**Background**

A rental firm hires out palletizing cells to feed mills, bottlers and cement works. It needs a floor-standing four-axis palletizing robot arm to stack sacks, crates and cartons. The arms move between sites several times a year, work two shifts, and are often driven into their stops by new operators.

**Goals**

- Carry 120 kg, gripper included, at a reach of 2.4 m from the base's turning axis.
- Turn at least 300° about the base. Under full load the main axes reach 110°/s and the hand 250°/s.
- Keep the load level within 0.5° over the whole working range.
- Hold the loaded arm when the power fails.
- Take the base motor's full torque against its end stop without damage. A crash there at full speed and load may cost one small spare, changed on site.
- Weigh no more than 1,200 kg, the limit of the firm's lift truck.
- Cost no more than 18,000 dollars to make, without its control cabinet.

**Constraints**

- Volume: 200 a year.
- The firm's floor plates have four M20 threads at 624 mm fore and aft by 470 mm across, and two 16 mm pins at opposite corners of a 580 mm square.
- Grippers fit ISO 9409-1-125-6-M10. They need a signal lead and two 10 mm air lines.
- An existing cabinet supplies 400 V three-phase power and the motor control.
- The halls are dusty, at 5 to 40 °C. The arm works behind an interlocked fence to ISO 10218-2.
- The maker is an iron and light-alloy foundry with a machine shop. Its boring tools reach only a short way, so wide pieces must be bored from two sides. Assembly has one hoist.

The designer's answer:

**What the shoulder has to lift**

The payload weighs 120 × 9.81 = 1,177 N. I choose a 945 mm lower arm and a 1,025 mm forearm, with the shoulder 260 mm ahead of the waist axis and the hand 220 mm ahead of the wrist pivot. With the elbow opened to 155°, shoulder and wrist are 1,923 mm apart, so the reach is 260 + 1,923 + 220 = 2,403 mm.

The main choice is where the forearm's drive sits. A motor at the elbow needs no linkage, but a 25 kg motor and a 44 kg reducer there add 69 × 9.81 × 0.945 = 640 N·m to the shoulder. Leaving out the push link gives back only about 160 N·m. So both drives sit on the shoulder axis, one in each cheek of the turret. The far one (J2) swings the lower arm. The near one (J3) turns a 400 mm crank, and a push link as long as the lower arm moves the forearm's 400 mm tail.

J2 then carries 1,177 × 0.945 = 1,112 N·m from the payload. With forearm, wrist and links I estimate 3,090 N·m at worst. J3 carries 1,177 × 1.025 = 1,206 N·m from the payload and about 1,640 N·m in all.

A 35 N·m servo motor through a ratio of 141 at 80 % efficiency gives 3,950 N·m, so the reducer's rating governs: I count on 3,100 N·m. At the amplifier's limit of 30 A against 17.5 A rated, the peak is 6,750 N·m. At 3,000 rpm the output turns at 128°/s; I rate it at 125. The cost limit decides that J1, J2 and J3 share one motor, and J2 and J3 one reducer, pinion and motor plate. A larger J2 drive would have reserve, but would end that sharing.

Sixteen M12 screws on a 300 mm circle hold each shoulder reducer. At 55 kN each and a friction of 0.15 they hold 16 × 55 × 0.15 × 0.15 = 19.8 kN·m. The link's force grows as its parallelogram flattens: with the elbow closed to 22.5° it is 6,750 / (0.4 × sin 22.5°) = 44 kN. That puts about 45 MPa into the bowed iron link. A short shaft and a spherical roller bearing join crank and arm foot, so the two cheeks share the load. I estimate 40 kN on that bearing, against a static rating of 108 kN.

**Keeping the load level without a motor**

A motor at the wrist pivot could hold the load level, but it adds weight at the worst place and another axis to pay for. Two rods and a three-pivot lever at the elbow copy the turret's attitude to the wrist instead. I size them for a wrist moment of 2 kN·m in fast ramps, an estimate still to be tested. The upper rod's lever arm falls to 140 mm, which gives 14 kN; the rear rod's falls to 98 mm, which gives 20 kN.

The upper rod is straight and can be aluminium. A straight rear rod would not fit. With the arm fully forward its centreline passes 98 mm from the J2 axis, while the motor's side stands 90 mm out and the rod is 22 mm deep on that side. So it bows out by 68 mm, and is ductile iron because the bow bends it.

**The waist and the hand**

The leads should rise through the middle of the waist, because outside loops get torn off in rental work. J1 therefore has a hollow reducer, with its motor 166 mm off the axis. A 30-tooth pinion drives a 136-tooth wheel, and the ratio comes to 142. Gravity asks nothing of J1. The payload's inertia at full reach is 120 × 2.4² = 691 kg·m², which the peak torque alone would bring to 125°/s in 0.22 s; the arm's own inertia, and the motor's falling torque above 1,500 rpm, lengthen that. The reducer's two main bearings carry the whole arm, and its maker must confirm the tilting moment.

J4 has a 1 kW motor standing in the wrist bowl, with a reducer of ratio 81 below. It gives 4.8 × 81 × 0.8 = 311 N·m, and its top speed of 4,000 rpm gives 296°/s. A 120 kg load of 1.0 × 0.8 m has 16.4 kg·m², so it reaches full speed in about 0.3 s.

**Stops that fail in the right place**

A pin under the turret meets a block on the base, both at 278 mm radius, at ±171°. J1's peak torque gives 6,750 / 0.278 = 24.3 kN. Just under the rubber collar, 81 mm above the blow, the pin sees 1.97 kN·m on a section modulus of 4,313 mm³: 456 MPa. Chromium-molybdenum steel tempered for toughness yields at 650 MPa or more in this thickness. I leave it no harder, because in a crash the taper should bend before block or turret breaks. One set screw holds it. Its tip hangs only 24 mm over the base, but the pin must sink 62 + 86 = 148 mm to clear its seat, so over a plain drum the turret would have to be lifted off first. The base therefore has a bay in its near side, 80 mm wide and open upwards and outwards, whose floor lies 156 mm under the tip. The drum's 22 mm wall runs round behind it and keeps the dust out. With J1 at 90° and the set screw loosened, a bent pin is turned until its tip points outwards, sinks into the bay and comes out under the turret.

Polyurethane buffers stop J2 at both ends, J3 at its upper end and the elbow at both; J4 has only the controller's limits. Those in the turret are sized for full load and speed. The elbow pads are small, and a pair takes only 300 J, an overrun at 80°/s.

**Castings and bores**

At 200 a year, sand-casting patterns pay for themselves, and a casting gives hollow arms with bosses and pockets in one piece. Welded steel arms would need jigs, stress relief and more machining. Base, turret and arms are ductile iron. The wrist is aluminium A356, because its weight hangs at the end. The lower arm has 14 mm walls, the forearm mostly 8 mm. Windows and slots carry the cores and later let the harness through.

The elbow fork is 268 mm wide, too far for the boring tools. It is bored from the far side, and the near bores are cut on pilots in the first. Pivots run on pairs of tapered roller bearings, whose preload is set with shims. At elbow, wrist and link ends a screw through a hollow pin draws both caps onto it, so that both ears share a side load.

Bought parts include motors, reducers, bearings, seals, buffers, plugs and cable clamps. We hob and harden the input gears ourselves.

**Leads through a turning waist**

Eleven lines enter by a box behind the base, pass a slit rubber grommet and lie loosely round the inside of the base's drum before they rise through a 70 mm bore. There 1.3 m between grips takes the 170° of twist, 130° a metre. A 28 mm conduit carries the wrist's five lines through the J2 axis and inside both arms. At the wrist, free bows take up the pivot's motion.

**One hoist, and service on site**

The waist reducer and turret are joined first and set on the base, which stands on an open stand so that its neck can be screwed from below. Lower arm and crank are hoisted between the cheeks together and pushed onto the J2 reducer. J2's motor, the J3 drive, push link and forearm follow, then the wrist, built on a bench, and the rods. The loom is pulled in after that, and the connector panel closes the box last. Each motor comes off with four screws and its plugs. J2's and J3's take their brakes along, and the arm would fall: locking pins from the turret into lower arm and crank must hold it first, at the nearest of several holes, to which a dead axis is let down on its brake. They have to be sized for at least 3,090 and 1,640 N·m. Gauge pins set the zero of all four axes after a move.

**Against the brief**

- Reach: 2,403 mm, met. Payload: to be tested. J2 has no reserve, 3,090 against 3,100 N·m, so ramps draw on the peak torque. The 3,090 is an estimate and must be summed from the weights as drawn; if it grows, J2 needs the larger drive named below. The waist reducer's tilting moment is not yet confirmed.
- Turn: 340°, met.
- Speed: 125 and 295°/s are available, but the main-axis target is missed in places. The main motors give their rated torque only up to 1,500 rpm, half their top speed, so the controller must slow J2 with full load at long reach. It must also hold J2 to 60°/s near its rear limit, where a deep overrun leaves the rear rod a lever arm of only 45 mm, and the elbow to 80°/s near its ends. I ask the buyer whether this will do; if not, J2 needs a larger drive of its own that clears the rear rod and keeps to the present peak torque, with a larger amplifier in the cabinet, and the buffers must be reworked, at more cost. The hand meets its 250°/s: its motor allows 296°/s, and no weight turns J4.
- Level: I estimate 0.33° of sag at J2 = −40° and 0.2° or less from −30° to +90°, where the hand is close to the floor. Errors in the pivot distances come on top, and need tolerances that keep the total under 0.5°. To be tested.
- Power failure: J2's and J3's brakes hold 50 × 141 = 7,050 N·m, against loads of 3,090 and 1,640 N·m. Met.
- Stop at full motor torque: met, at 456 MPa against 650. Crash at full speed: the energy that the pin takes in bending has to be worked out, then tested, with the seats of pin and block. Changing the pin on site: not shown yet. A straight pin has 156 mm to sink where 148 are needed; the crash test must also show that a bent pin leaves its seat by hand.
- Mass: about 1,000 kg by estimate, to be weighed.
- Cost: not costed. Shared drives and sand castings serve it, but all pieces must still be priced against the 18,000 dollars.
- Floor plate (holes at 624 × 470 mm, pins at 580 mm), tool face (six M10 on 125 mm) and supply (400 V): met. The gripper's three lines reach the wrist, but nothing guides them past the turning flange: a guide that allows ±360° must be added, and is to be tested.
- Two shifts: the life of reducers, bearings and moving leads is not worked out yet; the loads of a working cycle must give it.
- Seals and caps close the pivots; dust and the range of 5 to 40 °C are to be tested. The fence and its stop circuit lie outside the arm.

Turret, forearm and wrist reach their fatigue limits in a few blends when all three main drives reverse at their peak, so the peak torque must not be raised. A crack there could drop arm and load, so these blends must be enlarged until a new stress calculation shows the reserve usual for castings.

The model that follows has neither the locking pins, the larger blends nor the guide for the gripper's lines yet. I hold back its release for all three, for the buyer's answer on speed, and for the sums and the reducer maker's word still owed above.

design.py (build123d, millimetres) builds the pieces and their assembly, and ends with product, the parts list, where each made piece names the folder of its shop programs. Its other words: bodies: what moves as one, the first standing still; joins: how the copies of a body hold; joints: a tree, each at 0 in the pose drawn; loops: pins that close a linkage; couples: gears, screws, belts and cables; cables: drawn only; order: each copy with the way it comes from, and how far; show: about six seconds of the product at work; stands: false if it is held, hung or bolted down; mounted: what a wall, door or bench holds; carries: the load of its use; yearly: how many are made in a year; spec: the ratings, loads, sizes and flows of such a product; drives: what moves each axis; tools: tool points with their payload. Part 1 of 4:

FILE: design.py
"""Four-axis palletizing robot: 120 kg payload, 2.4 m reach, parallelogram arm with a self-levelling wrist."""
import math
from collections import namedtuple
from functools import cache

from build123d import *


# Links and turret are built as seen from the side: X and Y in the plane of the arm, +Z toward the J3 motor (the near side).
DRILL_POINT, HSS_POINT = 140, 118  # carbide drills on the machines, twist drills in the jigs
Eye = namedtuple("Eye", "x y r")  # an outline wraps round an eye; its other nodes are corners (x, y, radius)
Holes = namedtuple("Holes", "face spots d depth kind sunk point", defaults=("plain", 0, DRILL_POINT))  # plain, tap or ream; sunk: counterbore depth
Bore = namedtuple("Bore", "face steps")  # steps: (diameter, depth under the face)
Turned = namedtuple("Turned", "start outside inside", defaults=((),))  # steps: (diameter, up to z[, edge radius; negative for a root fillet])
Cone = namedtuple("Cone", "d high start")  # a step that widens from the diameter start
Cove = namedtuple("Cove", "d high")  # a step that is the root fillet between the wider one before it and the diameter d
Gear = namedtuple("Gear", "module teeth low high")
Bearing = namedtuple("Bearing", "bore outer width land seal corner", defaults=(1,))  # land, seal: shaft diameter and width of the lip seal beside it; corner: radius at the bore
Motor = namedtuple("Motor", "frame flange split socket length pilot circle screw scallop shaft reach key")
Reducer = namedtuple("Reducer", "case bore carrier length race circle screw pins planet orbit crank hollow o_rings")  # o_rings: mean diameters on carrier and case
Pinion = namedtuple("Pinion", "motor hub nose lead end gear screw")  # at z = lead, the hub's nose begins to widen to the seal's track
Tie = namedtuple("Tie", "d length half head")  # the screw through a pivot's pin; half, head: from the pin's middle to its ends, and to the screw's head
Rest = namedtuple("Rest", "face buffer lanes top web")  # buffers on a pedestal; face: where a link meets them, +Y into them; top, web: from and to in z


def near(z, at=(0, 0)):
    return Plane((*at, z), x_dir=(1, 0, 0), z_dir=(0, 0, 1))


def far(z, at=(0, 0)):
    return Plane((*at, z), x_dir=(-1, 0, 0), z_dir=(0, 0, -1))


def above(y, x=0, z=0):
    return Plane((x, y, z), x_dir=(1, 0, 0), z_dir=(0, 1, 0))


def below(y, x=0, z=0):
    return Plane((x, y, z), x_dir=(1, 0, 0), z_dir=(0, -1, 0))


def polar(radius, angle, centre=(0, 0)):
    return centre[0] + radius * math.cos(math.radians(angle)), centre[1] + radius * math.sin(math.radians(angle))


def ring(diameter, count, first=0):
    return [polar(diameter / 2, first + 360 * k / count) for k in range(count)]


def grid(width, height):
    return [(x * width / 2, y * height / 2) for x, y in ((1, 1), (-1, 1), (-1, -1), (1, -1))]


def seats(bearing, at, low, high):
    """The two seats of an opposed pair of bearings, each with its seal."""
    return [Bore(face, [(bearing.outer - TIGHT, bearing.width + bearing.seal)]) for face in (near(high, at), far(low, at))]


# ---- Shop standards
DRAFT = 1  # degrees, on cast walls
POCKET_DRAFT = 5
BLEND, SMALL_BLEND = 3, 2.5  # where bosses, lugs and ribs meet a cast wall
LEAD_IN = 0.8  # chamfer of bores, spigots and shaft ends
SEAL_LEAD = 20  # degrees, of a lead-in that opens a lip seal; its edge is polished
SLIP = 0.04  # comes off every spigot and pin that is pushed in by hand
REDUCER_SLIP = 0.06  # the reducers' h7 pilots in their H7 seats
WIDE_SLIP = 0.2  # spigots that only lead a piece in
TIGHT = 0.06  # interference of press fits and of the cups of roller bearings
SNUG = 0.02  # interference of one ring of each radial bearing; the ring that is joined out of sight slides
SHIM = 0.5  # chosen at assembly, in steps of 0.05, to set the preload of each pair of tapered roller bearings
FLOAT = 0.8  # end room of a radial bearing that two other pieces place
GAP = 3  # between links that swing past each other
BACKLASH = 0.12
PITCH = {3: 0.5, 4: 0.7, 5: 0.8, 6: 1, 8: 1.25, 10: 1.5, 12: 1.75, 16: 2, 20: 2.5, 24: 3}
CLEAR = {3: 3.4, 4: 4.5, 5: 5.5, 6: 6.6, 8: 9, 10: 11, 12: 13.5, 16: 17.5}
HEAD = {3: (5.5, 2.5), 4: (7, 3), 5: (8.5, 4), 6: (10, 5), 8: (13, 6), 10: (16, 8), 12: (18, 10), 16: (24, 14), 24: (36, 19)}  # ISO 4762
COUNTERBORE = {5.5: 10, 6.6: 11, 8: 17, 9: 15, 11: 18, 13.5: 20, 17.5: 26}
SPOT_FACE, SEAL_WASHER = 1.5, 1  # a port into a gear room is closed by a headed plug on a bonded washer
TOOLING, SMALL_TOOLING = 6.8, 4.2  # holes that hold a casting on the machine table
TOOLING_DISH = (11, 10)  # radius and depth of the dish that sinks such a hole under a machined face

# ---- Axes
SHOULDER = (-260, 730)
LOWER_ARM, FOREARM, CRANK = 945, 1025, 400
ANCHOR = (266, 146)  # rear rod from the shoulder, and from the elbow
HORN = (-232, 202)  # upper rod from the wrist pivot, and from the elbow
J4_X, TOOL_Y = -220, -252  # flange face from the wrist pivot
LEAN, RISE = 23, 8.3
J1_RANGE, J2_RANGE, J3_RANGE, J4_RANGE = (-170, 170), (-40, 100), (-112, 13), (-360, 360)  # the waist's hard stop is at 171
ELBOW_RANGE = (22.5, 155)  # between lower arm and forearm; 155 gives the reach of 2.4 m
ELBOW_STOP = 157  # where the lower arm's rear buffers are met; the wedge meets the front ones at 21.5
J2_STOPS, J3_STOP = (-42, 101), 15  # where the turret's buffers are met; from its other limit J3 falls back by weight

# ---- Bought bearings, motors and reducers
ELBOW_BEARING = Bearing(65, 100, 23, 80, 10)  # 32013
LEVER_BEARING = Bearing(55, 90, 23, 65, 10, corner=1.5)  # 32011
PIVOT_BEARING = Bearing(45, 75, 20, 55, 8)  # 32009
ROD_BEARING = Bearing(30, 55, 17, 40, 7)  # 32006
SUPPORT_BEARING = Bearing(50, 90, 28, 58, 0)  # BS2-2210-2RS; it ties the two cheeks together, and follows their tilt
CENTRE_BEARING = Bearing(100, 125, 13, 106, 0)  # 6820
MAIN_MOTOR = Motor(frame=180, flange=18, split=225, socket=278, length=302, pilot=114.3, circle=200, screw=12, scallop=26, shaft=35, reach=65, key=(10, 8, 40))
WRIST_MOTOR = Motor(frame=130, flange=12, split=108, socket=84, length=155, pilot=110, circle=145, screw=8, scallop=16, shaft=22, reach=35, key=(6, 6, 18))
MOTOR_PILOT, MOTOR_RECESS = 4, 5
SOCKETS, SOCKET_HEIGHT, SOCKET_PITCH = (23, 17), 12, 48  # M23 x 1 for power and M17 x 1 for the encoder, so that they can't be swapped
PLUG_WALL, PLUG_HEIGHT, PLUG_OUTLET = 2.5, 24, 28
COVER_SCREWS, COVER_SINK = grid(162, 70), (8.5, 4.5)  # M4, in the back of the main motors
WAIST_REDUCER = Reducer(case=Turned(5, [(372, 64), (428, 82), (366 - REDUCER_SLIP, 98)]), bore=340, carrier=300, length=99, race=24, circle=394, screw=12,
                        pins=48, planet=Gear(2, 36, 102, 119), orbit=93, crank=34, hollow=80, o_rings=(283, 373))
ARM_REDUCER = Reducer(case=Turned(8, [(278, 51), (325 - REDUCER_SLIP, 81), (270 - SLIP, 87)]), bore=262, carrier=236, length=92, race=20, circle=300, screw=12,
                      pins=40, planet=Gear(1.5, 63, 95, 110), orbit=60.75, crank=34, hollow=36, o_rings=(223, 277))
WRIST_REDUCER = Reducer(case=Turned(2, [(160, 25), (190, 48), (152 - SLIP, 52)]), bore=144, carrier=132, length=55, race=11, circle=175, screw=8,
                        pins=40, planet=Gear(1.25, 42, 56, 64), orbit=39.375, crank=20, hollow=32, o_rings=(121, 159))
REDUCER_SEAL, ECCENTRIC, REDUCER_SCREWS = 7, 1.5, 16
CASE_LUG, CASE_LUG_Z = 38, 36  # the waist case is thick only round its screws
CARRIER_BOLTS = [polar(r, post + a) for post in (60, 180, 300) for r, a in ((94, -9), (66, 0), (94, 9))]
CARRIER_HOLES = Holes(near(ARM_REDUCER.length), CARRIER_BOLTS, CLEAR[16], ARM_REDUCER.length, sunk=17)
CORD, GROOVE = 3, (4, 2.3)  # O-rings
JOINT_DOWEL, WRIST_DOWEL, BLOCK_DOWEL = (10, 24), (8, 20), (16, 40)  # half of each stands in either piece
JOINT_DIAMOND, WRIST_DIAMOND = (9.85, 2.5), (7.95, 2)  # a dowel beside a pilot only clocks, and has a diamond head: its diameter and the width of its lands
DIAMOND_FLANK, DIAMOND_TIGHT = 30, 0.025  # degrees; interference of the shank, r6 in H7
WAIST_PINION = Pinion(MAIN_MOTOR, hub=70, nose=64, lead=-32, end=-70, gear=Gear(2, 30, -112, -89), screw=8)
ARM_PINION = Pinion(MAIN_MOTOR, hub=55, nose=51, lead=-69.5, end=-70, gear=Gear(1.5, 18, -116, -98), screw=8)
WRIST_PINION = Pinion(WRIST_MOTOR, hub=35, nose=32, lead=-38.5, end=-39, gear=Gear(1.25, 21, -66, -56), screw=6)
HUB_START, KEY_RELIEF = -5, 6
WAIST_SEAL, ARM_SEAL, WRIST_SEAL, SLEEVE_SEAL = (WAIST_PINION.hub, 85, 8), (ARM_PINION.hub, 75, 8), (WRIST_PINION.hub, 52, 7), (80, 100, 10)  # shaft, bore, width


def motor_seat(face, motor, seal, wall, room=5):
    return Bore(face, [(motor.pilot, MOTOR_RECESS), (seal[1], MOTOR_RECESS + 2 + seal[2]), (seal[0] + room, wall)])


def ring_seat(bore, start):
    """Steps of a spigot that an O-ring seals in its bore."""
    return [(bore - SLIP, start, 0), (bore - 2 * GROOVE[1], start + GROOVE[0], 0), (bore - SLIP, start + GROOVE[0] + 1, 0)]


def case_ring(reducer):
    return ring(reducer.circle, REDUCER_SCREWS, 180 / REDUCER_SCREWS)


def dowel_hole(face, spot, dowel=JOINT_DOWEL):
    return Holes(face, [spot], dowel[0], dowel[1] / 2 + 0.5, "ream")


def facing(holes, face):
    """The same holes in the piece that lies against their face."""
    return holes._replace(face=face, spots=[(-x, y) for x, y in holes.spots])


def radial(radius, angle, z=0):
    """A face on the rim of a round piece."""
    return Plane((*polar(radius, angle), z), x_dir=(0, 0, 1), z_dir=(*polar(1, angle), 0))


def grease_outlet(face, depth):
    """The thread of a plug, and the way from it to the output side of a reducer."""
    return [Holes(face, [(0, 0)], 8, 10, "tap", point=HSS_POINT), Holes(face, [(0, 0)], 6, depth, point=HSS_POINT)]


# ---- Base
BASE_HALF, BASE_CORNER, BASE_UNDER, BASE_PLATE = 342, 80, 20, 42
FOOT_PAD, FOOT_TOP, FOOT_SLOPE = [(195, 345, 20), (195, 250, 20), (250, 195, 20), (345, 195, 20), (345, 345, 84)], 48, 30
DRUM_R, DRUM_TOP, BASE_WALL = 312, 172, 22
NECK_R, NECK_TOP, NECK_BLEND, NECK_UNDER, NECK_HOLE = 179, 239, 18, 206, 130
WAIST_Z = 236  # the waist reducer's output face
BASE_RIB, RIB_THICK, RIB_ANGLES = [(270, 10, 3), (381, 10, 3), (370, 134, 12), (270, 172, 3)], 14, (60, 120, 150, 210, 240, 300)
RIDGES, RIDGE, RIDGE_HEIGHT = 24, [(232, -10, 6), (303, -10, 6), (303, 10, 6), (232, 10, 6)], 5
TRUNK_END, TRUNK_HALF, TRUNK_TOP, TRUNK_MOUTH = 348, 142, 169, (204, 90)
BOX_Z = 96
STOP_R, STOP_PAD, STOP_BLOCK, BLOCK_CORNER = 278, 178, (76, 60, 54), 10  # the block's width, which keeps it from tipping in a crash
BLOCK_FLUTE, FLUTE_AT = 16, [(21, side * (STOP_BLOCK[1] / 2 + 6)) for side in (1, -1)]
PIN_BAY, PIN_BAY_Z = [(-40, -380, 20), (40, -380, 20), (40, -242, 20), (-40, -242, 20)], (40, 190)  # at J1 = 90 the stop pin sinks into it, and comes out under the turret
NECK_SEAT = Bore(near(NECK_TOP), [(WAIST_REDUCER.carrier, NECK_TOP - WAIST_Z)])
NECK_HOLES = Holes(far(NECK_UNDER), ring(240, 12, 15), CLEAR[16], WAIST_Z - NECK_UNDER, sunk=2)
ANCHOR_HOLES = Holes(near(FOOT_TOP), grid(624, 470), 24, FOOT_TOP)  # for M20 floor anchors
JACK_HOLES = Holes(near(FOOT_TOP), grid(490, 596), 24, FOOT_TOP, "tap")
BLOCK_TAPS = Holes(near(STOP_PAD, (STOP_R, 0)), ring(48, 2), 12, 22, "tap")
POST_TAPS = Holes(Plane((TRUNK_END, 0, BOX_Z), x_dir=(0, 1, 0), z_dir=(1, 0, 0)), grid(246, 108), 6, 14, "tap", point=HSS_POINT)
BASE_EARTH_TAP = Holes(POST_TAPS.face, [(-123, 0)], 5, 16, "tap", point=HSS_POINT)
JACK_SCREW = 50
BLOCK_HOLES = Holes(near(STOP_BLOCK[2]), BLOCK_TAPS.spots, CLEAR[12], STOP_BLOCK[2], sunk=13)
BLOCK_DOWEL_HOLE = dowel_hole(far(0), (0, 0), BLOCK_DOWEL)  # a hardened dowel takes the blow on the stop block in shear
PAD_DOWEL = facing(BLOCK_DOWEL_HOLE, BLOCK_TAPS.face)._replace(d=BLOCK_DOWEL[0] - 0.03)  # reamed P7, a press fit for the m6 dowel
NECK_DOWEL = dowel_hole(near(WAIST_Z), (120, 0))
FOOT_DOWELS = Holes(far(0), grid(580, 580)[::2], 16, 20, "ream")  # find the robot's place on its floor plate again
NECK_WELL = Holes(NECK_DOWEL.face, [(0, 120)], CLEAR[8], 18, sunk=GROOVE[1])  # under the waist reducer's grease outlet, with an O-ring
WAIST_OUTLET = grease_outlet(radial(NECK_R, 90, 221), NECK_R - NECK_WELL.spots[0][1])
ZERO_R = 273  # at J1 = 0 a gauge pin drops through the turret's lug into the stop block
BLOCK_ZERO = Holes(BLOCK_HOLES.face, [(ZERO_R - STOP_R, 0)], 8, 15, "ream")

# ---- Connector box, from the trunk's face outward
BOX, BOX_SHEET, BOX_BEND, BOX_SEAM, BOX_RELIEF, BOX_WINDOW = (280, 144, 110), 1.9, 2, 0.2, 4.5, (214, 112)  # welds close seams and reliefs; not drawn
BOX_WALLS = [(a + b, *wall) for b, *wall in ((0, BOX[0] / 2, BOX[1], BOX[1] - 2 * (BOX_SHEET + BOX_SEAM)), (90, BOX[1] / 2, BOX[0], BOX[0])) for a in (0, 180)]  # angle, reach, side, width
PANEL_SHEET = 4.76
GASKET, GASKET_HOLE, GASKET_RING = 3, 13, (12, 6.4, 2)  # foam, squeezed to the height of the rings under the box and of the posts over it
POST_STUD = 14
CONNECTORS, CONNECTOR_CUT, CONNECTOR_SCREWS = [(-82, 0), (-22, 0)], (35, 82), (32, 103)  # heavy-duty connector, size 16B
CONNECTOR_FLANGE, CONNECTOR_BODY = (43, 113, 4), (43, 93, 29)
POWER_INSERT, SIGNAL_INSERT = (7, 11, 4, 6, 3), (4.6, 5.6, 6, 12, 1.6)  # pitch and count both ways, and diameter of the contacts
CONNECTOR_TAPS = Holes(near(PANEL_SHEET), [(x + u, v) for x, _ in CONNECTORS for u, v in grid(*CONNECTOR_SCREWS)], 4, PANEL_SHEET, "tap")
UNIONS, UNION_HOLE = [(26, 34), (26, 0)], 16.5
POWER_LEADS = [(CONNECTORS[0][0], y, d) for y, d in ((28, 11), (-8, 11), (10, 11), (-26, 8))]  # J1 to J4: place on the panel and diameter
SIGNAL_LEADS = [(CONNECTORS[1][0], y, d) for y, d in ((28, 7), (13, 7), (-2, 7), (-17, 6), (-31, 7))]  # four encoders and the gripper
AIR_LINES = [(*spot, 10) for spot in UNIONS]
GROMMET, GROMMET_X, GROMMET_SQUEEZE, GROMMET_SLIT, GROMMET_PITCH = 20, 292, 3, 1, 17
NOTCHES = {lead: k * GROMMET_PITCH for k, lead in enumerate(POWER_LEADS + SIGNAL_LEADS + AIR_LINES, -5)}  # where each lead lies in the grommet's slit
EARTH_TAP = Holes(near(PANEL_SHEET), [(26, -36)], 5, PANEL_SHEET, "tap")
BOARD, BOARD_AT, BOARD_HOLES, STANDOFF = (60, 84, 1.6), (77, 0), grid(50, 74), (4.2, 12)
BOARD_SOCKET, CELL_AT, CELL_PEGS = (21, 0), (-17, 0), [(6, 23.25), (-6, -23.25)]
STANDOFF_HOLES = Holes(near(PANEL_SHEET, BOARD_AT), BOARD_HOLES, STANDOFF[0], PANEL_SHEET)
POST_TAP = Holes(near(BOX[2]), [(0, 0)], 6, 14, "tap")

# ---- Turret: X from the waist axis, Y from the floor
TURRET_UNDER = WAIST_Z + WAIST_REDUCER.case.outside[1][1]
TURRET_R, TURRET_STEP, TIER_R, TURRET_TOP = 224, 416, 194, 450
GEAR_ROOM = [(178, 380, 20), (160, 400, 20), (160, 437, 8), (82, 437, 8), (80, 396, 4)]  # radius, height, blend
CHEEK_IN, CHEEK_OUT, RING_IN, RING_OUT, RING_R = 166, 222, 125, 225, 188
EAR = Eye(-448, 878, 50)
ROD_FOOT = (SHOULDER[0] + ANCHOR[0], SHOULDER[1] + ANCHOR[1])
NEAR_CHEEK = [(-350, 422, 10), (6, 422, 10), (6, 472, 30), (-72, 660, 30), Eye(*SHOULDER, 197), EAR]
FAR_CHEEK = [(-350, 422, 10), (6, 422, 10), (8, 700, 600), Eye(*ROD_FOOT, 40), EAR]
CHEEK_POCKETS = [[(-268, 456, 14), (-18, 456, 14), (-88, 630, 14), (-268, 630, 14)]]
FAR_POCKETS = [[(-268, 456, 14), (-6, 456, 14), (-4, 700, 200), (14, 828, 10), (-25, 843, 14), (-130, 782, 14), (-268, 630, 14)],
               [(-150, 806, 10), (-35, 866, 10), (-35, 901, 10), (-200, 904, 10)]]
CHEEK_POCKET = 36
DECK = [(-342, 426, 6), (-80, 426, 6), (-80, 446, 6), (-348, 446, 6)]
DECK_BLEND, TIER_BLEND = 10, 8  # where the cheeks rise from the deck and from the upper tier
SADDLE = [(-190, 400, 6), (0, 400, 6), (0, 436, 6), (-190, 436, 6)]
NOSE, NOSE_HALF = [(-165, 321, 14), (-165, 436, 14), (-338, 436, 14), (-314, 345, 40), (-314, 321, 14)], 56
NOSE_POCKET, NOSE_POCKET_Z = [(-340, 342, 8), (-262, 342, 8), (-296, 408, 8), (-360, 408, 8)], 47
NOSE_ROOM, NOSE_ROOM_HALF = [(-226, 368, 12), (-140, 360, 12), (-140, 426, 12), (-226, 426, 12)], 30  # cores out the nose's root from the gear room
ZERO_LUG, ZERO_LUG_HALF = [(215, 323, 7), (284, 323, 7), (284, 363, 7), (251, 363, 7), (243, 357, 7), (215, 357, 7)], 20
LOCK_PIN = (-60, 702)
LOCK_LUG = [(-90, 650, 8), Eye(*LOCK_PIN, 27), (-90, 756, 8)]
CABLE_HOLE = [Eye(-302, 466, 17), Eye(-311, 507, 24)]
LIFTING_HOLE = 38
J1_MOTOR_ANGLE = 32.5
J1_MOTOR = polar(166, J1_MOTOR_ANGLE)  # from the waist axis, in plan
J1_BOSS_R, J1_BOSS_TOP, PINION_ROOM, PINION_FLOOR = 66, 456, 72, 360
J1_PLATE, J1_PLATE_CORNER, J1_PLATE_THICK, J1_SPIGOT = 180, 16, 24, (80, 5)
WAIST_SEAT = Bore(below(TURRET_UNDER), [(366, 18)])
CENTRE_SEAT, CARRIER_SEAT = [Bore(face, [(CENTRE_BEARING.outer + fit, CENTRE_BEARING.width + room), (116, CENTRE_BEARING.width + 4)])
                             for face, fit, room in ((below(GEAR_ROOM[-1][1]), SLIP / 2, FLOAT), (near(WAIST_REDUCER.length), -SNUG, 0))]
SLEEVE_SEAT, SLEEVE_WAY = Bore(above(TURRET_TOP), [SLEEVE_SEAL[1:]]), 88
J1_SEAT = Bore(above(J1_BOSS_TOP, J1_MOTOR[0], -J1_MOTOR[1]), [(J1_SPIGOT[0], J1_SPIGOT[1] + GROOVE[1])])  # an O-ring lies under the spigot
J1_TAPS = Holes(J1_SEAT.face, ring(101, 6), 6, 12, "tap")
WAIST_TAPS = Holes(WAIST_SEAT.face, case_ring(WAIST_REDUCER), 12, 28, "tap")
WAIST_DOWEL = dowel_hole(WAIST_SEAT.face, (-WAIST_REDUCER.circle / 2, 0))
LUG_ZERO = Holes(below(ZERO_LUG[0][1]), [(ZERO_R, 0)], BLOCK_ZERO.d, 42, "ream")
STOP_BOSS, STOP_SEAT = 62, Bore(below(TURRET_UNDER, -STOP_R), [(52, 62), (46, 148)])  # room for the stop pin to bend, and its seat
STOP_TAP = Holes(far(-NOSE_HALF, (-STOP_R, 412)), [(0, 0)], 8, NOSE_HALF - 20, "tap", point=HSS_POINT)  # for the set screw that keeps the pin in
SHOULDER_SEATS = [Bore(face, [(325, 70), (280, RING_OUT - RING_IN)]) for face in (near(RING_OUT, SHOULDER), far(-RING_OUT, SHOULDER))]
SHOULDER_TAPS = [Holes(seat.face.offset(-70), case_ring(ARM_REDUCER), 12, 30, "tap") for seat in SHOULDER_SEATS]
SHOULDER_DOWELS = [dowel_hole(taps.face, (ARM_REDUCER.circle / 2, 0)) for taps in SHOULDER_TAPS]
WAIST_FILL = Holes(near(CHEEK_OUT), [(-12, 434)], 8, 13, "tap", SPOT_FACE)
FILL_WAY = WAIST_FILL._replace(d=6, depth=70, kind="plain", sunk=0)  # to the gear room
WAIST_VENT = Holes(above(TURRET_TOP), [(28, 120)], 8, 13, "tap", SPOT_FACE)
DECK_BOSS = (32, 55)
CLAMP_POSTS = [(-30, 92, 88), (-96, 117, 142), (-62, -138, 195)]  # carry the clamps of J1's to J3's leads: place and heading
LEAD_CLAMP, LEAD_PITCH = (30, 36, 27), 20  # twin clamp DIN 3015-3, group 1D
DECK_TAPS = Holes(above(TURRET_TOP + DECK_BOSS[1]), [post[:2] for post in CLAMP_POSTS], 6, 15, "tap", point=HSS_POINT)
# The elbow's buffers have 10 of stroke, beyond which the links meet. A pair takes 300 J at 8, which is 80 degrees a second with full load
BUFFER, BUFFER_PLATE, BUFFER_SCREWS = (72, 48, 20), 2, [(-20, 12), (20, -12)]
# The turret's buffers may be pressed by 45 % and take an overrun at full load and speed:
# J2 forward 1310 J at 18 of stroke, J2 back 1370 J at 37, J3 740 J at 29
FRONT_BUFFER, REAR_BUFFER, REST_TOP = (100, 70, 50), (100, 60, 90), (102, 22)
CHIN_AT, CHIN_SLOPE, HEEL_R = (125, 150), 5.5, 195  # where the lower arm's front and its heel meet them
CRANK_HUB_R, CRANK_SLOPE, CRANK_REST_X = 122, 8.6, 178  # the same for the crank's underside
FRONT_REST = Rest(Pos(*SHOULDER) * Rot(0, 0, 90 + J2_STOPS[1]) * Pos(*CHIN_AT) * Rot(0, 0, CHIN_SLOPE), FRONT_BUFFER, (39, -39), (-78, 78), (-52, 52))
HEEL_REST = Rest(Pos(*SHOULDER) * Rot(0, 0, 180 + J2_STOPS[0]) * Pos(-HEEL_R, 0), REAR_BUFFER, (-57,), (-91, 16), (-69, -45))
CRANK_REST = Rest(Pos(*SHOULDER) * Rot(0, 0, 180 + CRANK_SLOPE - J3_STOP) * Pos(-CRANK_REST_X, CRANK_HUB_R), REAR_BUFFER, (78,), (44, 112), (64, 92))
RESTS = [FRONT_REST, HEEL_REST, CRANK_REST]
REST_WEBS = [[(-332, 436, 4), (-236, 436, 4), (-244, 480, 16), (-288, 513, 4), (-375, 486, 4)],
             [(-280, 438, 4), (-156, 438, 4), (-156, 498, 4), (-216, 552, 4)], [(-215, 438, 4), (-66, 438, 4), (-62, 482, 4), (-152, 492, 4)]]
REST_TAPS = [Holes(Plane(rest.face * below(rest.buffer[2], 0, z).location), BUFFER_SCREWS, 6, 12, "tap", point=HSS_POINT) for rest in RESTS for z in rest.lanes]
SPACER_TAP = Holes(Plane(HEEL_REST.face * below(REAR_BUFFER[2], -23).location), [(0, 0)], 6, 12, "tap", point=HSS_POINT)  # its conduit holder aims at the J2 axis
DECK_DRAINS = Holes(above(446), [(x, z) for x in (-290, -225) for z in (110, -110)], 8, 20)
LOCK_HOLE = Holes(near(205), [LOCK_PIN], 10, 44)  # reamed; at J3 = 0 a gauge pin passes through it into the crank
J2_ZERO = (170, 125)  # the same for J2, in the lower arm
CHEEK_ZERO = Holes(far(-CHEEK_OUT, SHOULDER), [J2_ZERO[::-1]], LOCK_HOLE.d, CHEEK_OUT - CHEEK_IN + 2, "ream")
TURRET_TOOLING = Holes(near(CHEEK_OUT), [LOCK_PIN, (-252, 520)], SMALL_TOOLING, 2 * CHEEK_OUT)
J1_PLATE_SEAT = motor_seat(near(J1_PLATE_THICK), MAIN_MOTOR, WAIST_SEAL, J1_PLATE_THICK + J1_SPIGOT[1], room=2)
J1_PLATE_HOLES = Holes(near(J1_PLATE_THICK - MOTOR_RECESS), J1_TAPS.spots, CLEAR[6], J1_PLATE_THICK - MOTOR_RECESS, sunk=9)
J1_MOTOR_TAPS = Holes(J1_PLATE_SEAT.face, ring(MAIN_MOTOR.circle, 4, 45), 12, J1_PLATE_THICK, "tap")
(_, STOP_ROOT), (STOP_BORE, STOP_END) = STOP_SEAT.steps
STOP_TIP, STOP_TAPER = 28, -82  # the round tip that strikes the block, and where the taper begins
STOP_PIN = Turned(-122, [(STOP_TIP, STOP_TAPER), Cone(STOP_BORE - SLIP, STOP_ROOT, STOP_TIP), (STOP_BORE - SLIP, STOP_END)])
STOP_COLLAR = (57, 34, 20)  # of rubber, stretched over the pin; it keeps dirt out of the nose
STOP_RUNOUT = 8  # two flats keep the taper as slim as the tip, across the blow, and run out in the collar with this radius
STOP_FLANKS = [[(side * (STOP_TIP / 2 + STOP_RUNOUT), z) for z in (STOP_TAPER, -STOP_COLLAR[2])] for side in (1, -1)]
STOP_FLAT, STOP_FLAT_WIDTH, STOP_FLAT_CORNER = (20, STOP_TAP.face.origin.Y - TURRET_UNDER), 13, 2.3  # on it the set screw holds and clocks the pin

# ---- Waist gearing and cable sleeve, from the reducer's output face
SUN, WHEEL = Gear(2, 57, 101, 118), Gear(2, 136, 137, 156)
WHEEL_BORE, WHEEL_KEY, WHEEL_KEY_SUNK = 102, (8, 7, 20), 4  # DIN 6885
CENTRE_JOURNALS, WHEEL_SEAT = (CENTRE_BEARING.bore - SLIP / 2, CENTRE_BEARING.bore + SNUG), WHEEL_BORE + SNUG
CENTRE_GEAR = Turned(87, [(CENTRE_JOURNALS[0], 99), (106, SUN.low, 0), (118, SUN.high, 0), (106, WHEEL.low, 0), (WHEEL_SEAT, 160, 0), (CENTRE_JOURNALS[1], 172)], [(86, 172)])
CENTRE_WHEEL = Turned(WHEEL.low, [(276, WHEEL.high, 0), (116, 160)], [(WHEEL_BORE, 160)])
KEY_SEAT, WHEEL_KEYWAY = radial(WHEEL_BORE / 2 - WHEEL_KEY_SUNK, 0, 148.5), WHEEL_BORE / 2 + 3.3
SLEEVE_D, GUARD_GROOVE = WAIST_REDUCER.hollow - SLIP, 78
SLEEVE = Turned(-8, [(104, 0), *ring_seat(WAIST_REDUCER.hollow, 16), (SLEEVE_D, 218, 0), (GUARD_GROOVE, 223, 0), (SLEEVE_D, 224, 0), (SLEEVE_D, 226)], [(69.85, 226)])
SLEEVE_HOLES = Holes(far(SLEEVE.start), ring(93, 4, 45), CLEAR[5], 8)
GUARD_R = 49
SLEEVE_GUARD = Turned(0, [(2 * GUARD_R, 17, 4)], [(WAIST_REDUCER.hollow + WIDE_SLIP, 10), (68, 17, 4)])
GUARD_TAPS = [Holes(radial(GUARD_R, a, 4.5), [(0, 0)], 4, 10, "tap") for a in (120, 300)]  # set screws reach into the sleeve's groove

# ---- Shoulder: Z from the plane of the arm
OUTPUT_Z, HUB_Z, HUB_R, HUB_DISH = 104, 108, 126, (46, 18)
PLATE_IN = OUTPUT_Z + ARM_REDUCER.case.outside[1][1]
PLATE_R, PLATE_UNDER, PLATE_FACE, DOME_R, DOME_TOP, MOTOR_Z = 190, RING_OUT + 0.5, 255, 138, 296, 312
PLATE_ROOM = (124, 268)  # radius and ceiling
PLATE_SPIGOT, PLATE_PILOT = 325 - WIDE_SLIP, Bore(far(PLATE_IN), [(270, 7)])  # the reducer's own pilot centres the motor
PLATE_SEAT = motor_seat(near(MOTOR_Z), MAIN_MOTOR, ARM_SEAL, MOTOR_Z - PLATE_ROOM[1])
PLATE_HOLES = Holes(near(PLATE_FACE), case_ring(ARM_REDUCER), CLEAR[12], PLATE_FACE - PLATE_IN, sunk=14)
PLATE_TAPS = Holes(PLATE_SEAT.face, ring(MAIN_MOTOR.circle, 4, 45), 12, 20, "tap")  # blind: grease lies behind them
PLATE_PORTS = Holes(near(DOME_TOP), ring(222, 2, 90), 8, DOME_TOP - PLATE_ROOM[1], "tap", SPOT_FACE)

# ---- Lower arm: X from the shoulder to the elbow, +Y forward
ARM_HALF, ARM_WALL, ARM_EDGE, ARM_HEAD = 83, 14, 12, 85
ARM_SIDE = [Eye(0, 0, 132), (173, -100, 200), (290, -59, 400), (600, -57, 3000), Eye(LOWER_ARM, 0, 76), (640, 120, 3000), (190, 160, 900)]
ARM_SLOT = [Eye(452, 42, 46), Eye(643, 33, 38)]
CRANK_RELIEF, RELIEF_Z = [(-200, -220, 20), (384, -220, 20), (283, -15, 10), (165, -12, 60), (95, 105, 60), (-60, 230, 20), (-200, 230, 20)], 50
WINDOW_HALF, FOOT_SLOT_HALF = 30, 23
ARM_WINDOWS = [([(-175, -175, 24), (66, -175, 24), (-76, 175, 24), (-175, 175, 24)], FOOT_SLOT_HALF, 20),
               ([(850, -110, 8), (1060, -110, 8), (1060, 45, 8), (850, 45, 8)], WINDOW_HALF, 6)]  # harness in and out: outline, half the width, corner radius
HEEL, HEEL_Z = [(0, -105, 4), (0, -HEEL_R - 54, 4), (22, -HEEL_R - 54, 10), (132, -88, 4)], (-80, -29)  # meets the rear buffer
CHIN = [(10, 130, 10), (70, 113, 30), (180, 125, 30), (240, 150, 10), (120, 170, 10)]  # the wall that meets the front buffers is twice as thick
ARM_PADS = [(610, 690, 110, 124, 54), (500, 554, 121, 143, 30), (750, 830, -80, -62, 54)]  # x from, to; y from, to; half the width
ARM_HUB_SEAT = Bore(far(-HUB_Z), [(ARM_REDUCER.carrier, HUB_Z - OUTPUT_Z)])
ARM_HUB_TAPS = Holes(far(-OUTPUT_Z), CARRIER_BOLTS, 16, 29, "tap")
ARM_HUB_DOWEL = dowel_hole(ARM_HUB_TAPS.face, polar(94, 30))
HUB_PORT = radial(HUB_R, 240, -8).location
ARM_OUTLET = grease_outlet(Plane(ARM_HUB_TAPS.face.location * HUB_PORT), HUB_R - HUB_DISH[0] + 2)
ARM_ZERO = Holes(far(-ARM_HALF, J2_ZERO), [(0, 0)], LOCK_HOLE.d, ARM_WALL + 2, "ream")
SUPPORT_Z = RELIEF_Z - 2 - SUPPORT_BEARING.width  # the far face of the support bearing
SUPPORT_SEAT = Bore(near(RELIEF_Z), [(SUPPORT_BEARING.outer + SLIP / 2, RELIEF_Z - SUPPORT_Z + FLOAT)])
ELBOW_SEATS = seats(ELBOW_BEARING, (LOWER_ARM, 0), -ARM_HEAD, ARM_HEAD)
BUFFER_TAPS = [Holes(face, BUFFER_SCREWS, 6, 12, "tap", point=HSS_POINT) for z in (25, -25) for face in (above(ARM_PADS[0][3], 650, z), below(ARM_PADS[2][2], 790, z))]
STRAP_AT, STRAP = (561, 36), (18, 130, 4.76)
STRAP_TAPS = Holes(far(-ARM_HALF, STRAP_AT), ring(112, 2, 90), 6, ARM_WALL, "tap")
HOLDER, HOLDER_HEIGHT, CONDUIT = (46, 36), 30, 28
HOLDER_TAP = Holes(far(0), [(0, 0)], 6, 11, "tap")
DECK_SPACER = REAR_BUFFER[2] - HOLDER_HEIGHT
HOLDER_SEAT = (24, 17)  # diameter and thickness of the wall under a holder
FOOT_HOLDER = Holes(far(-ARM_HALF, (280, 30)), [(0, 0)], CLEAR[6], HOLDER_SEAT[1])
ARM_TOOLING = Holes(near(ARM_HALF), [(130, 100), (130, -75), (866, 20)], TOOLING, 2 * ARM_HALF)

# ---- Crank and push link: X from pivot to pivot
LINK_Z, LINK_EYE, FORK_HALF = 72, 32, 66  # the link's plane, half its eye, half of a fork over its caps
CRANK_SIDE = [Eye(0, 0, CRANK_HUB_R), (300, -78, 600), Eye(CRANK, 0, 64), (150, 10, 50)]
CRANK_SKEW, CRANK_PLAN = 27, [(-200, 55, 4), (236, 55, 20), (276, 12, 20), (520, 12, 4), (520, 132, 4), (220, 132, 20), (175, 100, 20), (-200, 100, 4)]
CRANK_THROAT = [(215, 68, 8), (352, -44, 12), (352, -100, 8), (500, -100, 8), (500, 100, 8), (215, 100, 8)]
CRANK_NOTCH = [(205, 26, 8), (324, -2, 20), (324, 110, 8), (205, 110, 8)]  # clears the lower arm when the elbow is closed
CRANK_HUB_SEAT = Bore(near(HUB_Z), ARM_HUB_SEAT.steps)
CRANK_HUB_TAPS = ARM_HUB_TAPS._replace(face=near(OUTPUT_Z))
CRANK_HUB_DOWEL = ARM_HUB_DOWEL._replace(face=CRANK_HUB_TAPS.face)
CRANK_OUTLET = grease_outlet(Plane(CRANK_HUB_TAPS.face.location * HUB_PORT), ARM_OUTLET[1].depth)
CRANK_ZERO = Holes(near(CRANK_PLAN[-1][1]), [(LOCK_PIN[0] - SHOULDER[0], LOCK_PIN[1] - SHOULDER[1])], LOCK_HOLE.d, 15, "ream")
CRANK_SHAFT_SEAT = Bore(far(53), [(SUPPORT_BEARING.bore, 30)])
CRANK_TOOLING = Holes(near(HUB_Z), [(125, -80), (140, 5), (200, -60)], TOOLING, 60)
SUPPORT_JOURNAL = SUPPORT_BEARING.bore + 0.025  # n6, for a heavily loaded roller bearing
SUPPORT_SHAFT = Turned(SUPPORT_Z, [(SUPPORT_JOURNAL, SUPPORT_Z + SUPPORT_BEARING.width), (SUPPORT_BEARING.land, 53), (SUPPORT_BEARING.bore + TIGHT, 81)])
LINK_SIDE = [Eye(0, 0, 56), (70, -68, 300), (530, -88, 2400), Eye(LOWER_ARM, 0, 59), (560, -4, 1500), (300, -6, 1200), (135, 8, 250)]
LINK_PLAN = [(-100, 28, 4), (167, 28, 40), (206, 38, 40), (520, 38, 40), (556, 28, 40), (1050, 28, 4)]  # x, half thickness, blend
LINK_GROOVE, LINK_GROOVE_Z = [Eye(243, -41, 20), Eye(474, -46, 23)], 16
LINK_PANEL, LINK_PANEL_Z = [(578, -74, 16), (834, -54, 16), (834, 33, 16), (578, -4, 16)], 22
LINK_SEATS = [seat for x in (0, LOWER_ARM) for seat in seats(PIVOT_BEARING, (x, 0), -LINK_EYE, LINK_EYE)]
LINK_TAPS = Holes(near(LINK_PANEL_Z), [(744, 2), (784, 2)], 8, 14, "tap")
LINK_TOOLING = Holes(near(LINK_PANEL_Z), [LINK_GROOVE[0][:2], LINK_GROOVE[1][:2], (815, 12)], SMALL_TOOLING, 2 * LINK_PANEL_Z)
CAP_D, CAP_THICK, CAP_CIRCLE, FORK_BOSS_R = 82, 9, 68, 66
CAP_SCREWS = ring(CAP_CIRCLE, 6)


def fork_bores(at, far_face):
    """Both prongs of a fork for the push link: a recess for the cap and a bore for its spigot."""
    prong, extra = FORK_HALF - LINK_EYE - GAP, LINK_Z - FORK_HALF - far_face
    return [Bore(face, [(CAP_D + 1, CAP_THICK + more), (PIVOT_BEARING.land, prong + more)])
            for face, more in ((near(LINK_Z + FORK_HALF, at), 0), (far(far_face, at), extra))]


def cap_taps(bores):
    return [Holes(seat.face.offset(-seat.steps[0][1]), CAP_SCREWS, 5, 11, "tap") for seat in bores]


CRANK_BORES = fork_bores((CRANK, 0), LINK_Z - FORK_HALF)

# ---- Forearm: X from the elbow toward the tail
FOREARM_WALL, FOREARM_EDGE, BEAM_HALF, FOREARM_HALF, BEAM_SKEW = 8, 7, 65, 128, 9
FOREARM_BACK = [Eye(CRANK, 0, 64), (-30, 259, 540), Eye(-FOREARM, 3, 65)]
FOREARM_SIDE = [*FOREARM_BACK, (-96, 91, 10), Eye(0, 0, 90), (145, 8, 150), (290, -24, 200)]
FOREARM_PLAN = [(-1300, -BEAM_HALF, 12), (-200, -BEAM_HALF, 30), (-65, -FOREARM_HALF, 30), (160, -FOREARM_HALF, 60), (335, -17, 60), (700, -17, 12),
                (700, FOREARM_HALF, 12), (-65, FOREARM_HALF, 30), (-200, BEAM_HALF, 30), (-1300, BEAM_HALF, 12)]
BEVEL_Y, BEVEL_ANGLE = 127, 35  # above this line the sides of the hump lean in
FOREARM_MOUTH = [(-112, -150, 10), (520, -150, 10), (520, 110, 10), (388, 110, 10), (362, 58, 10), (100, 120, 10), (-112, 120, 10)]

FOREARM_SLOTS = [[Eye(-859, 37, 27), Eye(-756, 55, 27)], [Eye(-387, 125, 28), Eye(-270, 149, 28)]]
NOSE_WINDOW = [(-1120, -100, 8), (-945, -100, 8), (-945, 10, 8), (-1120, 10, 8)]
WEDGE, WEDGE_HALF = [(-363, 12, 5), (-286, 41, 5), (-286, 66, 5), (-371, 52, 5)], 52  # meets the front buffers
STOP_BAR, STOP_RIB = (74, 14), (16, 66)  # a T across the tail, which meets the rear buffers
STOP_FACE = Rot(0, 0, ELBOW_STOP) * Pos(BUFFER_TAPS[1].face.origin.X - LOWER_ARM, BUFFER_TAPS[1].face.origin.Y - BUFFER[2])
KNEE, KNEE_WALL = [Eye(-135, 90, 36), Eye(-60, 70, 58)], 26  # thick flanks where the belly ends: 180 MPa when J3's brake falls in
ELBOW_R, ELBOW_FACE, NOSE_BOSS_R, NOSE_FACE, TAIL_FAR = 95, 134, 49, 100, -22
ELBOW_BORES = [Bore(face, [(ELBOW_BEARING.land, ELBOW_FACE - ARM_HEAD - GAP)]) for face in (near(ELBOW_FACE), far(-ELBOW_FACE))]
ELBOW_TAPS = [Holes(seat.face, ring(152, 8), 8, 16, "tap") for seat in ELBOW_BORES]
TAIL_BORES = fork_bores((CRANK, 0), TAIL_FAR)
NOSE_SEATS = seats(PIVOT_BEARING, (-FOREARM, 0), -NOSE_FACE, NOSE_FACE)
ZERO_PLATE, ZERO_SCREWS = (28, 60, 4.76), [(0, -20), (0, 0), (0, 20)]
FOREARM_ZERO = Holes(near(BEAM_HALF, (-925, 23)).rotated((0, 0, RISE)), ZERO_SCREWS, 5, FOREARM_WALL, "tap")
BELLY_SLOPE = 9.4
BELLY = Plane((-704, -12, 0), x_dir=(*polar(1, BELLY_SLOPE), 0), z_dir=(*polar(1, BELLY_SLOPE - 90), 0))
BELLY_HOLES = Holes(BELLY, [(0, 0), (450, 0)], CLEAR[6], HOLDER_SEAT[1])
FOREARM_TOOLING = Holes(near(ELBOW_FACE), [polar(76, 112.5), (-968, 12)], TOOLING, 2 * ELBOW_FACE)

# ---- Levelling linkage, all on the far side
ROD_EYE_R, ROD_EYE, ROD_HALF, ROD_WEB = 41, 27, 20, 7
HORN_IN, HORN_OUT = -95, -140
UPPER_ROD_Z = HORN_OUT - GAP - ROD_EYE
LEVER_IN = UPPER_ROD_Z - ROD_EYE - GAP
LEVER_OUT, LEVER_Z, LEVER_HALF, LEVER_HUB, LEVER_HUB_R, ANCHOR_Z = LEVER_IN - 45, LEVER_IN - 22, 18, -150, 58, LEVER_IN - 90
REAR_ROD_Z = ANCHOR_Z - GAP - ROD_EYE  # passes outside the dome of the shoulder plate
LEVER_SIDE = [Eye(0, 0, 50), Eye(*ANCHOR, 36), Eye(*HORN, 30)]
LEVER_WINDOW = [(-62, 34, 16), (-8, 88, 66), (62, 48, 40), (266, 157, 10), (-234, 208, 10)]  # leaves a collar on the hub, from arm to arm
LEVER_RIB, LEVER_RIB_SKEW = [Eye(80, 30, 11), Eye(254, 128, 11)], 29  # braces the long eye that the rear rod bends
LEVER_RIB_SIDE = [(100, -236, 3), (200, -248, 200), (274, -284, 10), (300, -284, 3), (300, -225, 3), (100, -225, 3)]  # along the rib, and z
ROD_FLANGE, ROD_FLANGE_SEAT, ROD_NOTCH, ROD_BOLTS, ROD_DOWELS, ROD_BOW = (16, 96, 64), 14, 23.5, grid(74, 38), ring(40, 2, 90), -68
ROD_FLARE = (30, 6)  # over this length each flank rises so far toward the flange
UPPER_ROD_SIDE = [Eye(0, 0, 37), (62, -24, 120), (505, -22, 6), (505, 22, 6), (62, 24, 120)]
UPPER_ROD_GROOVE = [(80, -15, 10), (440, -14, 10), (440, 14, 10), (80, 15, 10)]
REAR_ROD_SIDE = [Eye(0, 0, 37), (20, -52, 60), (100, -92, 220), (465, ROD_BOW - 22, 6), (465, ROD_BOW + 22, 6), (135, -42, 240)]
REAR_ROD_GROOVE = [(44, -54, 14), (104, -83, 200), (418, -82, 12), (418, -54, 12), (132, -50, 230), (66, -17, 14)]
ROD_JOINTS = [Plane((x, y, 0), x_dir=(0, 1, 0), z_dir=(1, 0, 0)) for x, y in ((FOREARM / 2, 0), (LOWER_ARM / 2, ROD_BOW))]
ROD_TOOLING = Holes(near(ROD_WEB), [(64, -40), (150, -70), (400, ROD_BOW)], SMALL_TOOLING, 2 * ROD_WEB)
ROD_SEATS = seats(ROD_BEARING, (0, 0), -ROD_EYE, ROD_EYE)
LEVER_SEATS = seats(LEVER_BEARING, (0, 0), LEVER_OUT, LEVER_HUB)
STUD_END = GAP + 2 * ROD_EYE - ROD_BEARING.seal - SHIM
ROD_STUD, STUD_THREAD = Turned(-28.5, [(30 - SLIP / 2, 0), (ROD_BEARING.land, 10), (30 - SLIP / 2, STUD_END)]), 22
STUD_TAPS = [Holes(face, [(0, 0)], 10, STUD_THREAD, "tap") for face in (near(STUD_END), far(ROD_STUD.start))]
ROD_CAP, COUNTERSINK = Turned(0, [(ROD_BEARING.land, 9), (60, 16)], [(CLEAR[10], 16)]), 22.4
STUD_SEAT = 29


def stud_bore(face, length):
    """A bore for a rod's stud, with room for the cap that draws the stud in."""
    return Bore(face, [(61, length - STUD_SEAT - 8.5), (41, length - STUD_SEAT), (ROD_BEARING.bore, length)])


HORN_BORE = stud_bore(near(HORN_IN, HORN), HORN_IN - HORN_OUT)
LEVER_BORES = [stud_bore(far(LEVER_OUT, HORN), LEVER_IN - LEVER_OUT), stud_bore(near(LEVER_IN, ANCHOR), LEVER_IN - ANCHOR_Z)]
ANCHOR_COLLAR, ANCHOR_SHANK = ANCHOR_Z + RING_OUT, (40, 34)  # the overhung stud is pressed into the cheek, and its screw keeps it there
ANCHOR_STUD = Turned(ANCHOR_COLLAR - ANCHOR_SHANK[1] + 0.5, [(ANCHOR_SHANK[0] + TIGHT, ANCHOR_COLLAR), (60, 0), *ROD_STUD.outside[1:]])
ANCHOR_TAPS = [STUD_TAPS[0], STUD_TAPS[1]._replace(face=far(ANCHOR_STUD.start))]
ANCHOR_BORE = Bore(far(-RING_OUT, ROD_FOOT), [ANCHOR_SHANK])
ANCHOR_HOLE = Holes(near(-CHEEK_IN, ROD_FOOT), [(0, 0)], CLEAR[10], RING_OUT - CHEEK_IN - ANCHOR_SHANK[1], sunk=12)
LEVER_TOOLING = Holes(near(LEVER_Z + LEVER_HALF), [(-160, 212), (190, 177), (-110, 60)], TOOLING, 2 * LEVER_HALF)  # none in the arm that the rear rod bends

# ---- Wrist: from its pivot
BOWL_R, BOWL_WALL, BOWL_UNDER, BOWL_FLOOR, WRIST_FACE, WRIST_BOSS_R = 137, 11, -153, -132, 140, 61
WRIST_SIDE = [(-380, -151, 8), (-90, -151, 12), Eye(0, 0, 66), (-150, -76, 190), (-300, -68, 300), (-380, -56, 8)]
WRIST_ROOM = [(-420, BOWL_FLOOR, 8), (-90, BOWL_FLOOR, 20), (-40, -96, 4), (-10, -130, 8), (150, -130, 8), (150, 150, 8), (-420, 150, 8)]
EAR_RIBS, EAR_IN = [(-118, -170, 8), (170, -170, 8), (170, 170, 8), (-118, 170, 8)], 106  # ribs round a pocket brace each ear on the floor
EAR_POCKET = [(-103, -122, 8), (-30, -68, 8), (-72, -8, 8), (-103, -40, 8)]
HORN_SIDE = [(-312, -84, 8), (-110, -84, 8), (-20, -20, 8), (-20, 52, 8), (-175, 58, 115), Eye(*HORN, 42), (-258, 150, 80), (-262, 85, 200)]
HORN_POCKETS = [[(-232, 20, 8), (-146, 74, 7), (-184, 104, 80), (-199, 160, 9), (-245, 160, 9)], [(-215, 14, 8), (-200, -50, 10), (-110, -40, 10), (-72, 44, 8), (-136, 64, 8)]]
HORN_POCKET = 22
WRIST_BORES = [Bore(face, [(PIVOT_BEARING.land, WRIST_FACE - NOSE_FACE - GAP)]) for face in (near(WRIST_FACE), far(-WRIST_FACE))]
WRIST_TAPS = [Holes(seat.face, ring(106, 12, 15), 5, 14, "tap") for seat in WRIST_BORES]
WRIST_ZERO_AT = (-130, -104)
WRIST_ZERO = Holes(near(BOWL_R, WRIST_ZERO_AT), ZERO_SCREWS, 5, BOWL_WALL, "tap")
WRIST_TOOLING = Holes(far(-BOWL_R, WRIST_ZERO_AT), ZERO_SCREWS[::2], SMALL_TOOLING, BOWL_R + HORN_IN)
BOWL_SEAT = Bore(below(BOWL_UNDER, J4_X), [(192, BOWL_FLOOR - BOWL_UNDER)])
BOWL_TAPS = Holes(BOWL_SEAT.face, ring(210, 16, 11.25), 6, 14, "tap")
BOWL_DOWEL = dowel_hole(BOWL_SEAT.face, (105, 0), WRIST_DOWEL)
CLAMP_PAD = Holes(above(-114, -85, 48), [(0, 0)], 6, 15, "tap", point=HSS_POINT)  # for the clamp of J4's leads
TIE_R, TIE_ANGLES = 109, (202.5, 247.5)
TIE_TAPS = Holes(above(BOWL_FLOOR, J4_X), [polar(TIE_R, a) for a in TIE_ANGLES], 10, BOWL_FLOOR - BOWL_UNDER, "tap")
BOWL_DRAINS = Holes(BOWL_SEAT.face, [(105, 92), (105, -80)], TOOLING, BOWL_FLOOR - BOWL_UNDER)
TIE_POST = Turned(-17, [(10, -3), (7.7, 0, 0), (20, 130)])
TIE_HOLES = Holes(Plane.YZ.offset(10), [(0, 95), (0, 115)], 6, 20)  # for the cable ties, and for a tommy bar
J4_OUTPUT, J4_MOTOR = -214, -94
ADAPTER_UNDER = J4_OUTPUT + WRIST_REDUCER.case.outside[1][1]
ADAPTER = Turned(ADAPTER_UNDER, [(226, BOWL_UNDER), (192 - WIDE_SLIP, -134), (176, J4_MOTOR)],
                 [(152, -124), (WRIST_SEAL[0] + 5, -108), (WRIST_SEAL[1], J4_MOTOR - MOTOR_RECESS), (WRIST_MOTOR.pilot, J4_MOTOR)])
ADAPTER_HOLES = Holes(far(ADAPTER_UNDER), BOWL_TAPS.spots, CLEAR[6], BOWL_UNDER - ADAPTER_UNDER)
ADAPTER_TAPS = Holes(far(ADAPTER_UNDER), case_ring(WRIST_REDUCER), 8, 20, "tap")
J4_MOTOR_TAPS = Holes(near(J4_MOTOR), ring(WRIST_MOTOR.circle, 4, 45), 8, 16, "tap")
ADAPTER_PORTS = Holes(near(J4_MOTOR), ring(148, 2), 8, 12, "tap")
ADAPTER_WAYS = ADAPTER_PORTS._replace(d=6, depth=32, kind="plain")  # to the gear room
ADAPTER_DOWEL = facing(BOWL_DOWEL, far(ADAPTER_UNDER))._replace(depth=BOWL_UNDER - ADAPTER_UNDER + 1)
FLANGE_THICK = J4_OUTPUT - TOOL_Y
TOOL_FLANGE = Turned(0, [(160, FLANGE_THICK), *ring_seat(WRIST_REDUCER.hollow, FLANGE_THICK + 10), (WRIST_REDUCER.hollow - SLIP, FLANGE_THICK + 17)],
                     [(80, 8), (0, FLANGE_THICK + 17)])  # ISO 9409-1-125-6-M10
TOOL_TAPS = Holes(far(0), ring(125, 6), 10, 18, "tap")
TOOL_DOWEL = Holes(far(0), [polar(62.5, 30)], 10, 12, "ream")  # midway between two threads
FLANGE_HOLES = Holes(far(0), [polar(51, post + a) for post in (0, 120, 240) for a in (-15, 15)], CLEAR[10], FLANGE_THICK, sunk=21)
FLANGE_DOWEL = dowel_hole(near(FLANGE_THICK), (-51, 0), WRIST_DOWEL)
FLANGE_WELL = Holes(FLANGE_DOWEL.face, [polar(49, 135)], NECK_WELL.d, 14, sunk=GROOVE[1])  # under the wrist reducer's grease outlet, with an O-ring
FLANGE_OUTLET = grease_outlet(radial(80, 135, 28), 30)
FLANGE_ZERO, ADAPTER_ZERO = [Holes(radial(r, 90, z), [(0, 0)], 6, 8, point=HSS_POINT)
                             for r, z in ((80, 28), (113, ADAPTER_UNDER + 6.5))]  # reamed; at J4 = 0 a gauge with two pins enters both
FLANGE_MARK = Holes(radial(80, -95, 15), [(0, 0)], 10, 8, point=HSS_POINT)

# ---- Pins and caps. A tie screw from the far side draws both caps of a pivot onto the ends of its hollow pin, and a shim there matches the pin to the fork.
# Each cap's spigot holds the pin and presses, through a shim, on the cone of a bearing: preload and thrust stay in the pin, and both ears share a side load
LONG_TIE, LINK_TIE = Tie(12, 260, 118, 127), Tie(10, 110, 43, 55)
ELBOW_PIN, WRIST_PIN, LINK_PIN = [Turned(-tie.half, [(bearing.bore - SLIP / 2, tie.half)], [(CLEAR[tie.d], tie.half)])
                                  for bearing, tie in ((ELBOW_BEARING, LONG_TIE), (PIVOT_BEARING, LONG_TIE), (PIVOT_BEARING, LINK_TIE))]


def pivot_cap(bearing, floor, seat, eye, *steps):
    """floor, seat, eye: how far the end of the cap's bore, its flange and the face of the bearing eye lie from the middle of the pin."""
    return Turned(eye - bearing.seal + SHIM - seat, [(bearing.land - SLIP, 0), *steps], [(bearing.bore, floor - seat), (0, steps[-1][1])])


def tie_tap(cap, tie):
    return Holes(far(cap.inside[0][1]), [(0, 0)], tie.d, math.ceil(tie.length - tie.head - tie.half + 1.5 * PITCH[tie.d]), "tap")


def tie_hole(cap, tie):
    (_, floor), (_, top) = cap.inside
    return Holes(near(top), [(0, 0)], CLEAR[tie.d], top - floor, sunk=top - floor - (tie.head - tie.half - SHIM))


ELBOW_CAP = pivot_cap(ELBOW_BEARING, LONG_TIE.half, ELBOW_FACE, ARM_HEAD, (186, 12, 3), (128, 30, 8))
JOURNAL = -LEVER_HUB + LEVER_BEARING.seal - ELBOW_FACE, -LEVER_OUT - LEVER_BEARING.seal - ELBOW_FACE
JOURNAL_D, JOURNAL_ROOT = LEVER_BEARING.bore - SLIP / 2, LEVER_BEARING.corner  # the largest fillet that a 32011's cone clears
LEVER_TRUNNION = pivot_cap(ELBOW_BEARING, LONG_TIE.half + SHIM, ELBOW_FACE, ARM_HEAD, (186, 12), Cove(LEVER_BEARING.land, 12 + BLEND), (LEVER_BEARING.land, JOURNAL[0]),
                           Cove(JOURNAL_D, JOURNAL[0] + JOURNAL_ROOT), (JOURNAL_D, JOURNAL[1] - SHIM))
WRIST_CAP, WRIST_TIE_CAP = [pivot_cap(PIVOT_BEARING, LONG_TIE.half + shim, WRIST_FACE, NOSE_FACE, (121, 10)) for shim in (0, SHIM)]
LINK_CAP, LINK_TIE_CAP = [pivot_cap(PIVOT_BEARING, LINK_TIE.half + shim, FORK_HALF - CAP_THICK, LINK_EYE, (CAP_D, CAP_THICK)) for shim in (0, SHIM)]
ELBOW_TIE_TAP, WRIST_TIE_TAP, LINK_TIE_TAP = tie_tap(ELBOW_CAP, LONG_TIE), tie_tap(WRIST_CAP, LONG_TIE), tie_tap(LINK_CAP, LINK_TIE)
ELBOW_TIE_HOLE, WRIST_TIE_HOLE, LINK_TIE_HOLE = tie_hole(LEVER_TRUNNION, LONG_TIE), tie_hole(WRIST_TIE_CAP, LONG_TIE), tie_hole(LINK_TIE_CAP, LINK_TIE)
JACKING_TAPS = Holes(near(CAP_THICK), ring(CAP_CIRCLE, 2, 90), 6, CAP_THICK, "tap")  # lift the link's far cap; a drift through the pin then pushes the near one out
LEVER_CAP = Turned(0, [(LEVER_BEARING.land, 12), (98, 20)])
ELBOW_CAP_HOLES = Holes(near(12), ELBOW_TAPS[0].spots, CLEAR[8], 12, sunk=8)
PULLER_TAP = Holes(near(30), [(0, 26)], 8, 12, "tap")  # blind, to draw the cap; closed by the same plug as the grease outlets
WRIST_CAP_HOLES = Holes(near(10), WRIST_TAPS[0].spots, CLEAR[5], 10, sunk=5.5)
LINK_CAP_HOLES = Holes(near(CAP_THICK), CAP_SCREWS, CLEAR[5], CAP_THICK, sunk=5.5)
LEVER_CAP_HOLES = Holes(near(20), ring(36, 6), CLEAR[5], 20, sunk=5.5)
TRUNNION_TAPS = Holes(near(JOURNAL[1] - SHIM), LEVER_CAP_HOLES.spots, 5, 14, "tap")


# ---- Features that many pieces share
def arcs(nodes, inset=0):
    """Start, middle and end of each arc of an outline that runs counter-clockwise through corners and round eyes."""
    spots = [Vector(n[0], n[1]) for n in nodes]
    wraps = [n.r if isinstance(n, Eye) else 0 for n in nodes]
    headings = []
    for k in range(len(nodes)):
        span = spots[(k + 1) % len(nodes)] - spots[k]
        headings.append(math.atan2(span.Y, span.X) - math.asin((wraps[(k + 1) % len(nodes)] - wraps[k]) / span.length))
    for k, node in enumerate(nodes):
        turn = (headings[k] - headings[k - 1]) % math.tau
        if not wraps[k] and turn > math.pi:
            turn -= math.tau
        outward = [Vector(math.sin(a), -math.cos(a)) for a in (headings[k - 1] + turn * f for f in (0, 0.5, 1))]
        way = math.copysign(1, turn)
        radius = way * max(node[2] - way * inset, min(node[2], 3))
        centre = spots[k] if wraps[k] else spots[k] - outward[1] * ((radius + inset) / math.cos(turn / 2))
        yield [centre + out * radius for out in outward]


def outline(nodes, inset=0):
    bends = list(arcs(nodes, inset))
    with BuildSketch() as sketch:
        with BuildLine():
            for bend, after in zip(bends, bends[1:] + bends[:1]):
                ThreePointArc(*bend)
                Line(bend[2], after[0])
        make_face()
    return sketch.face()
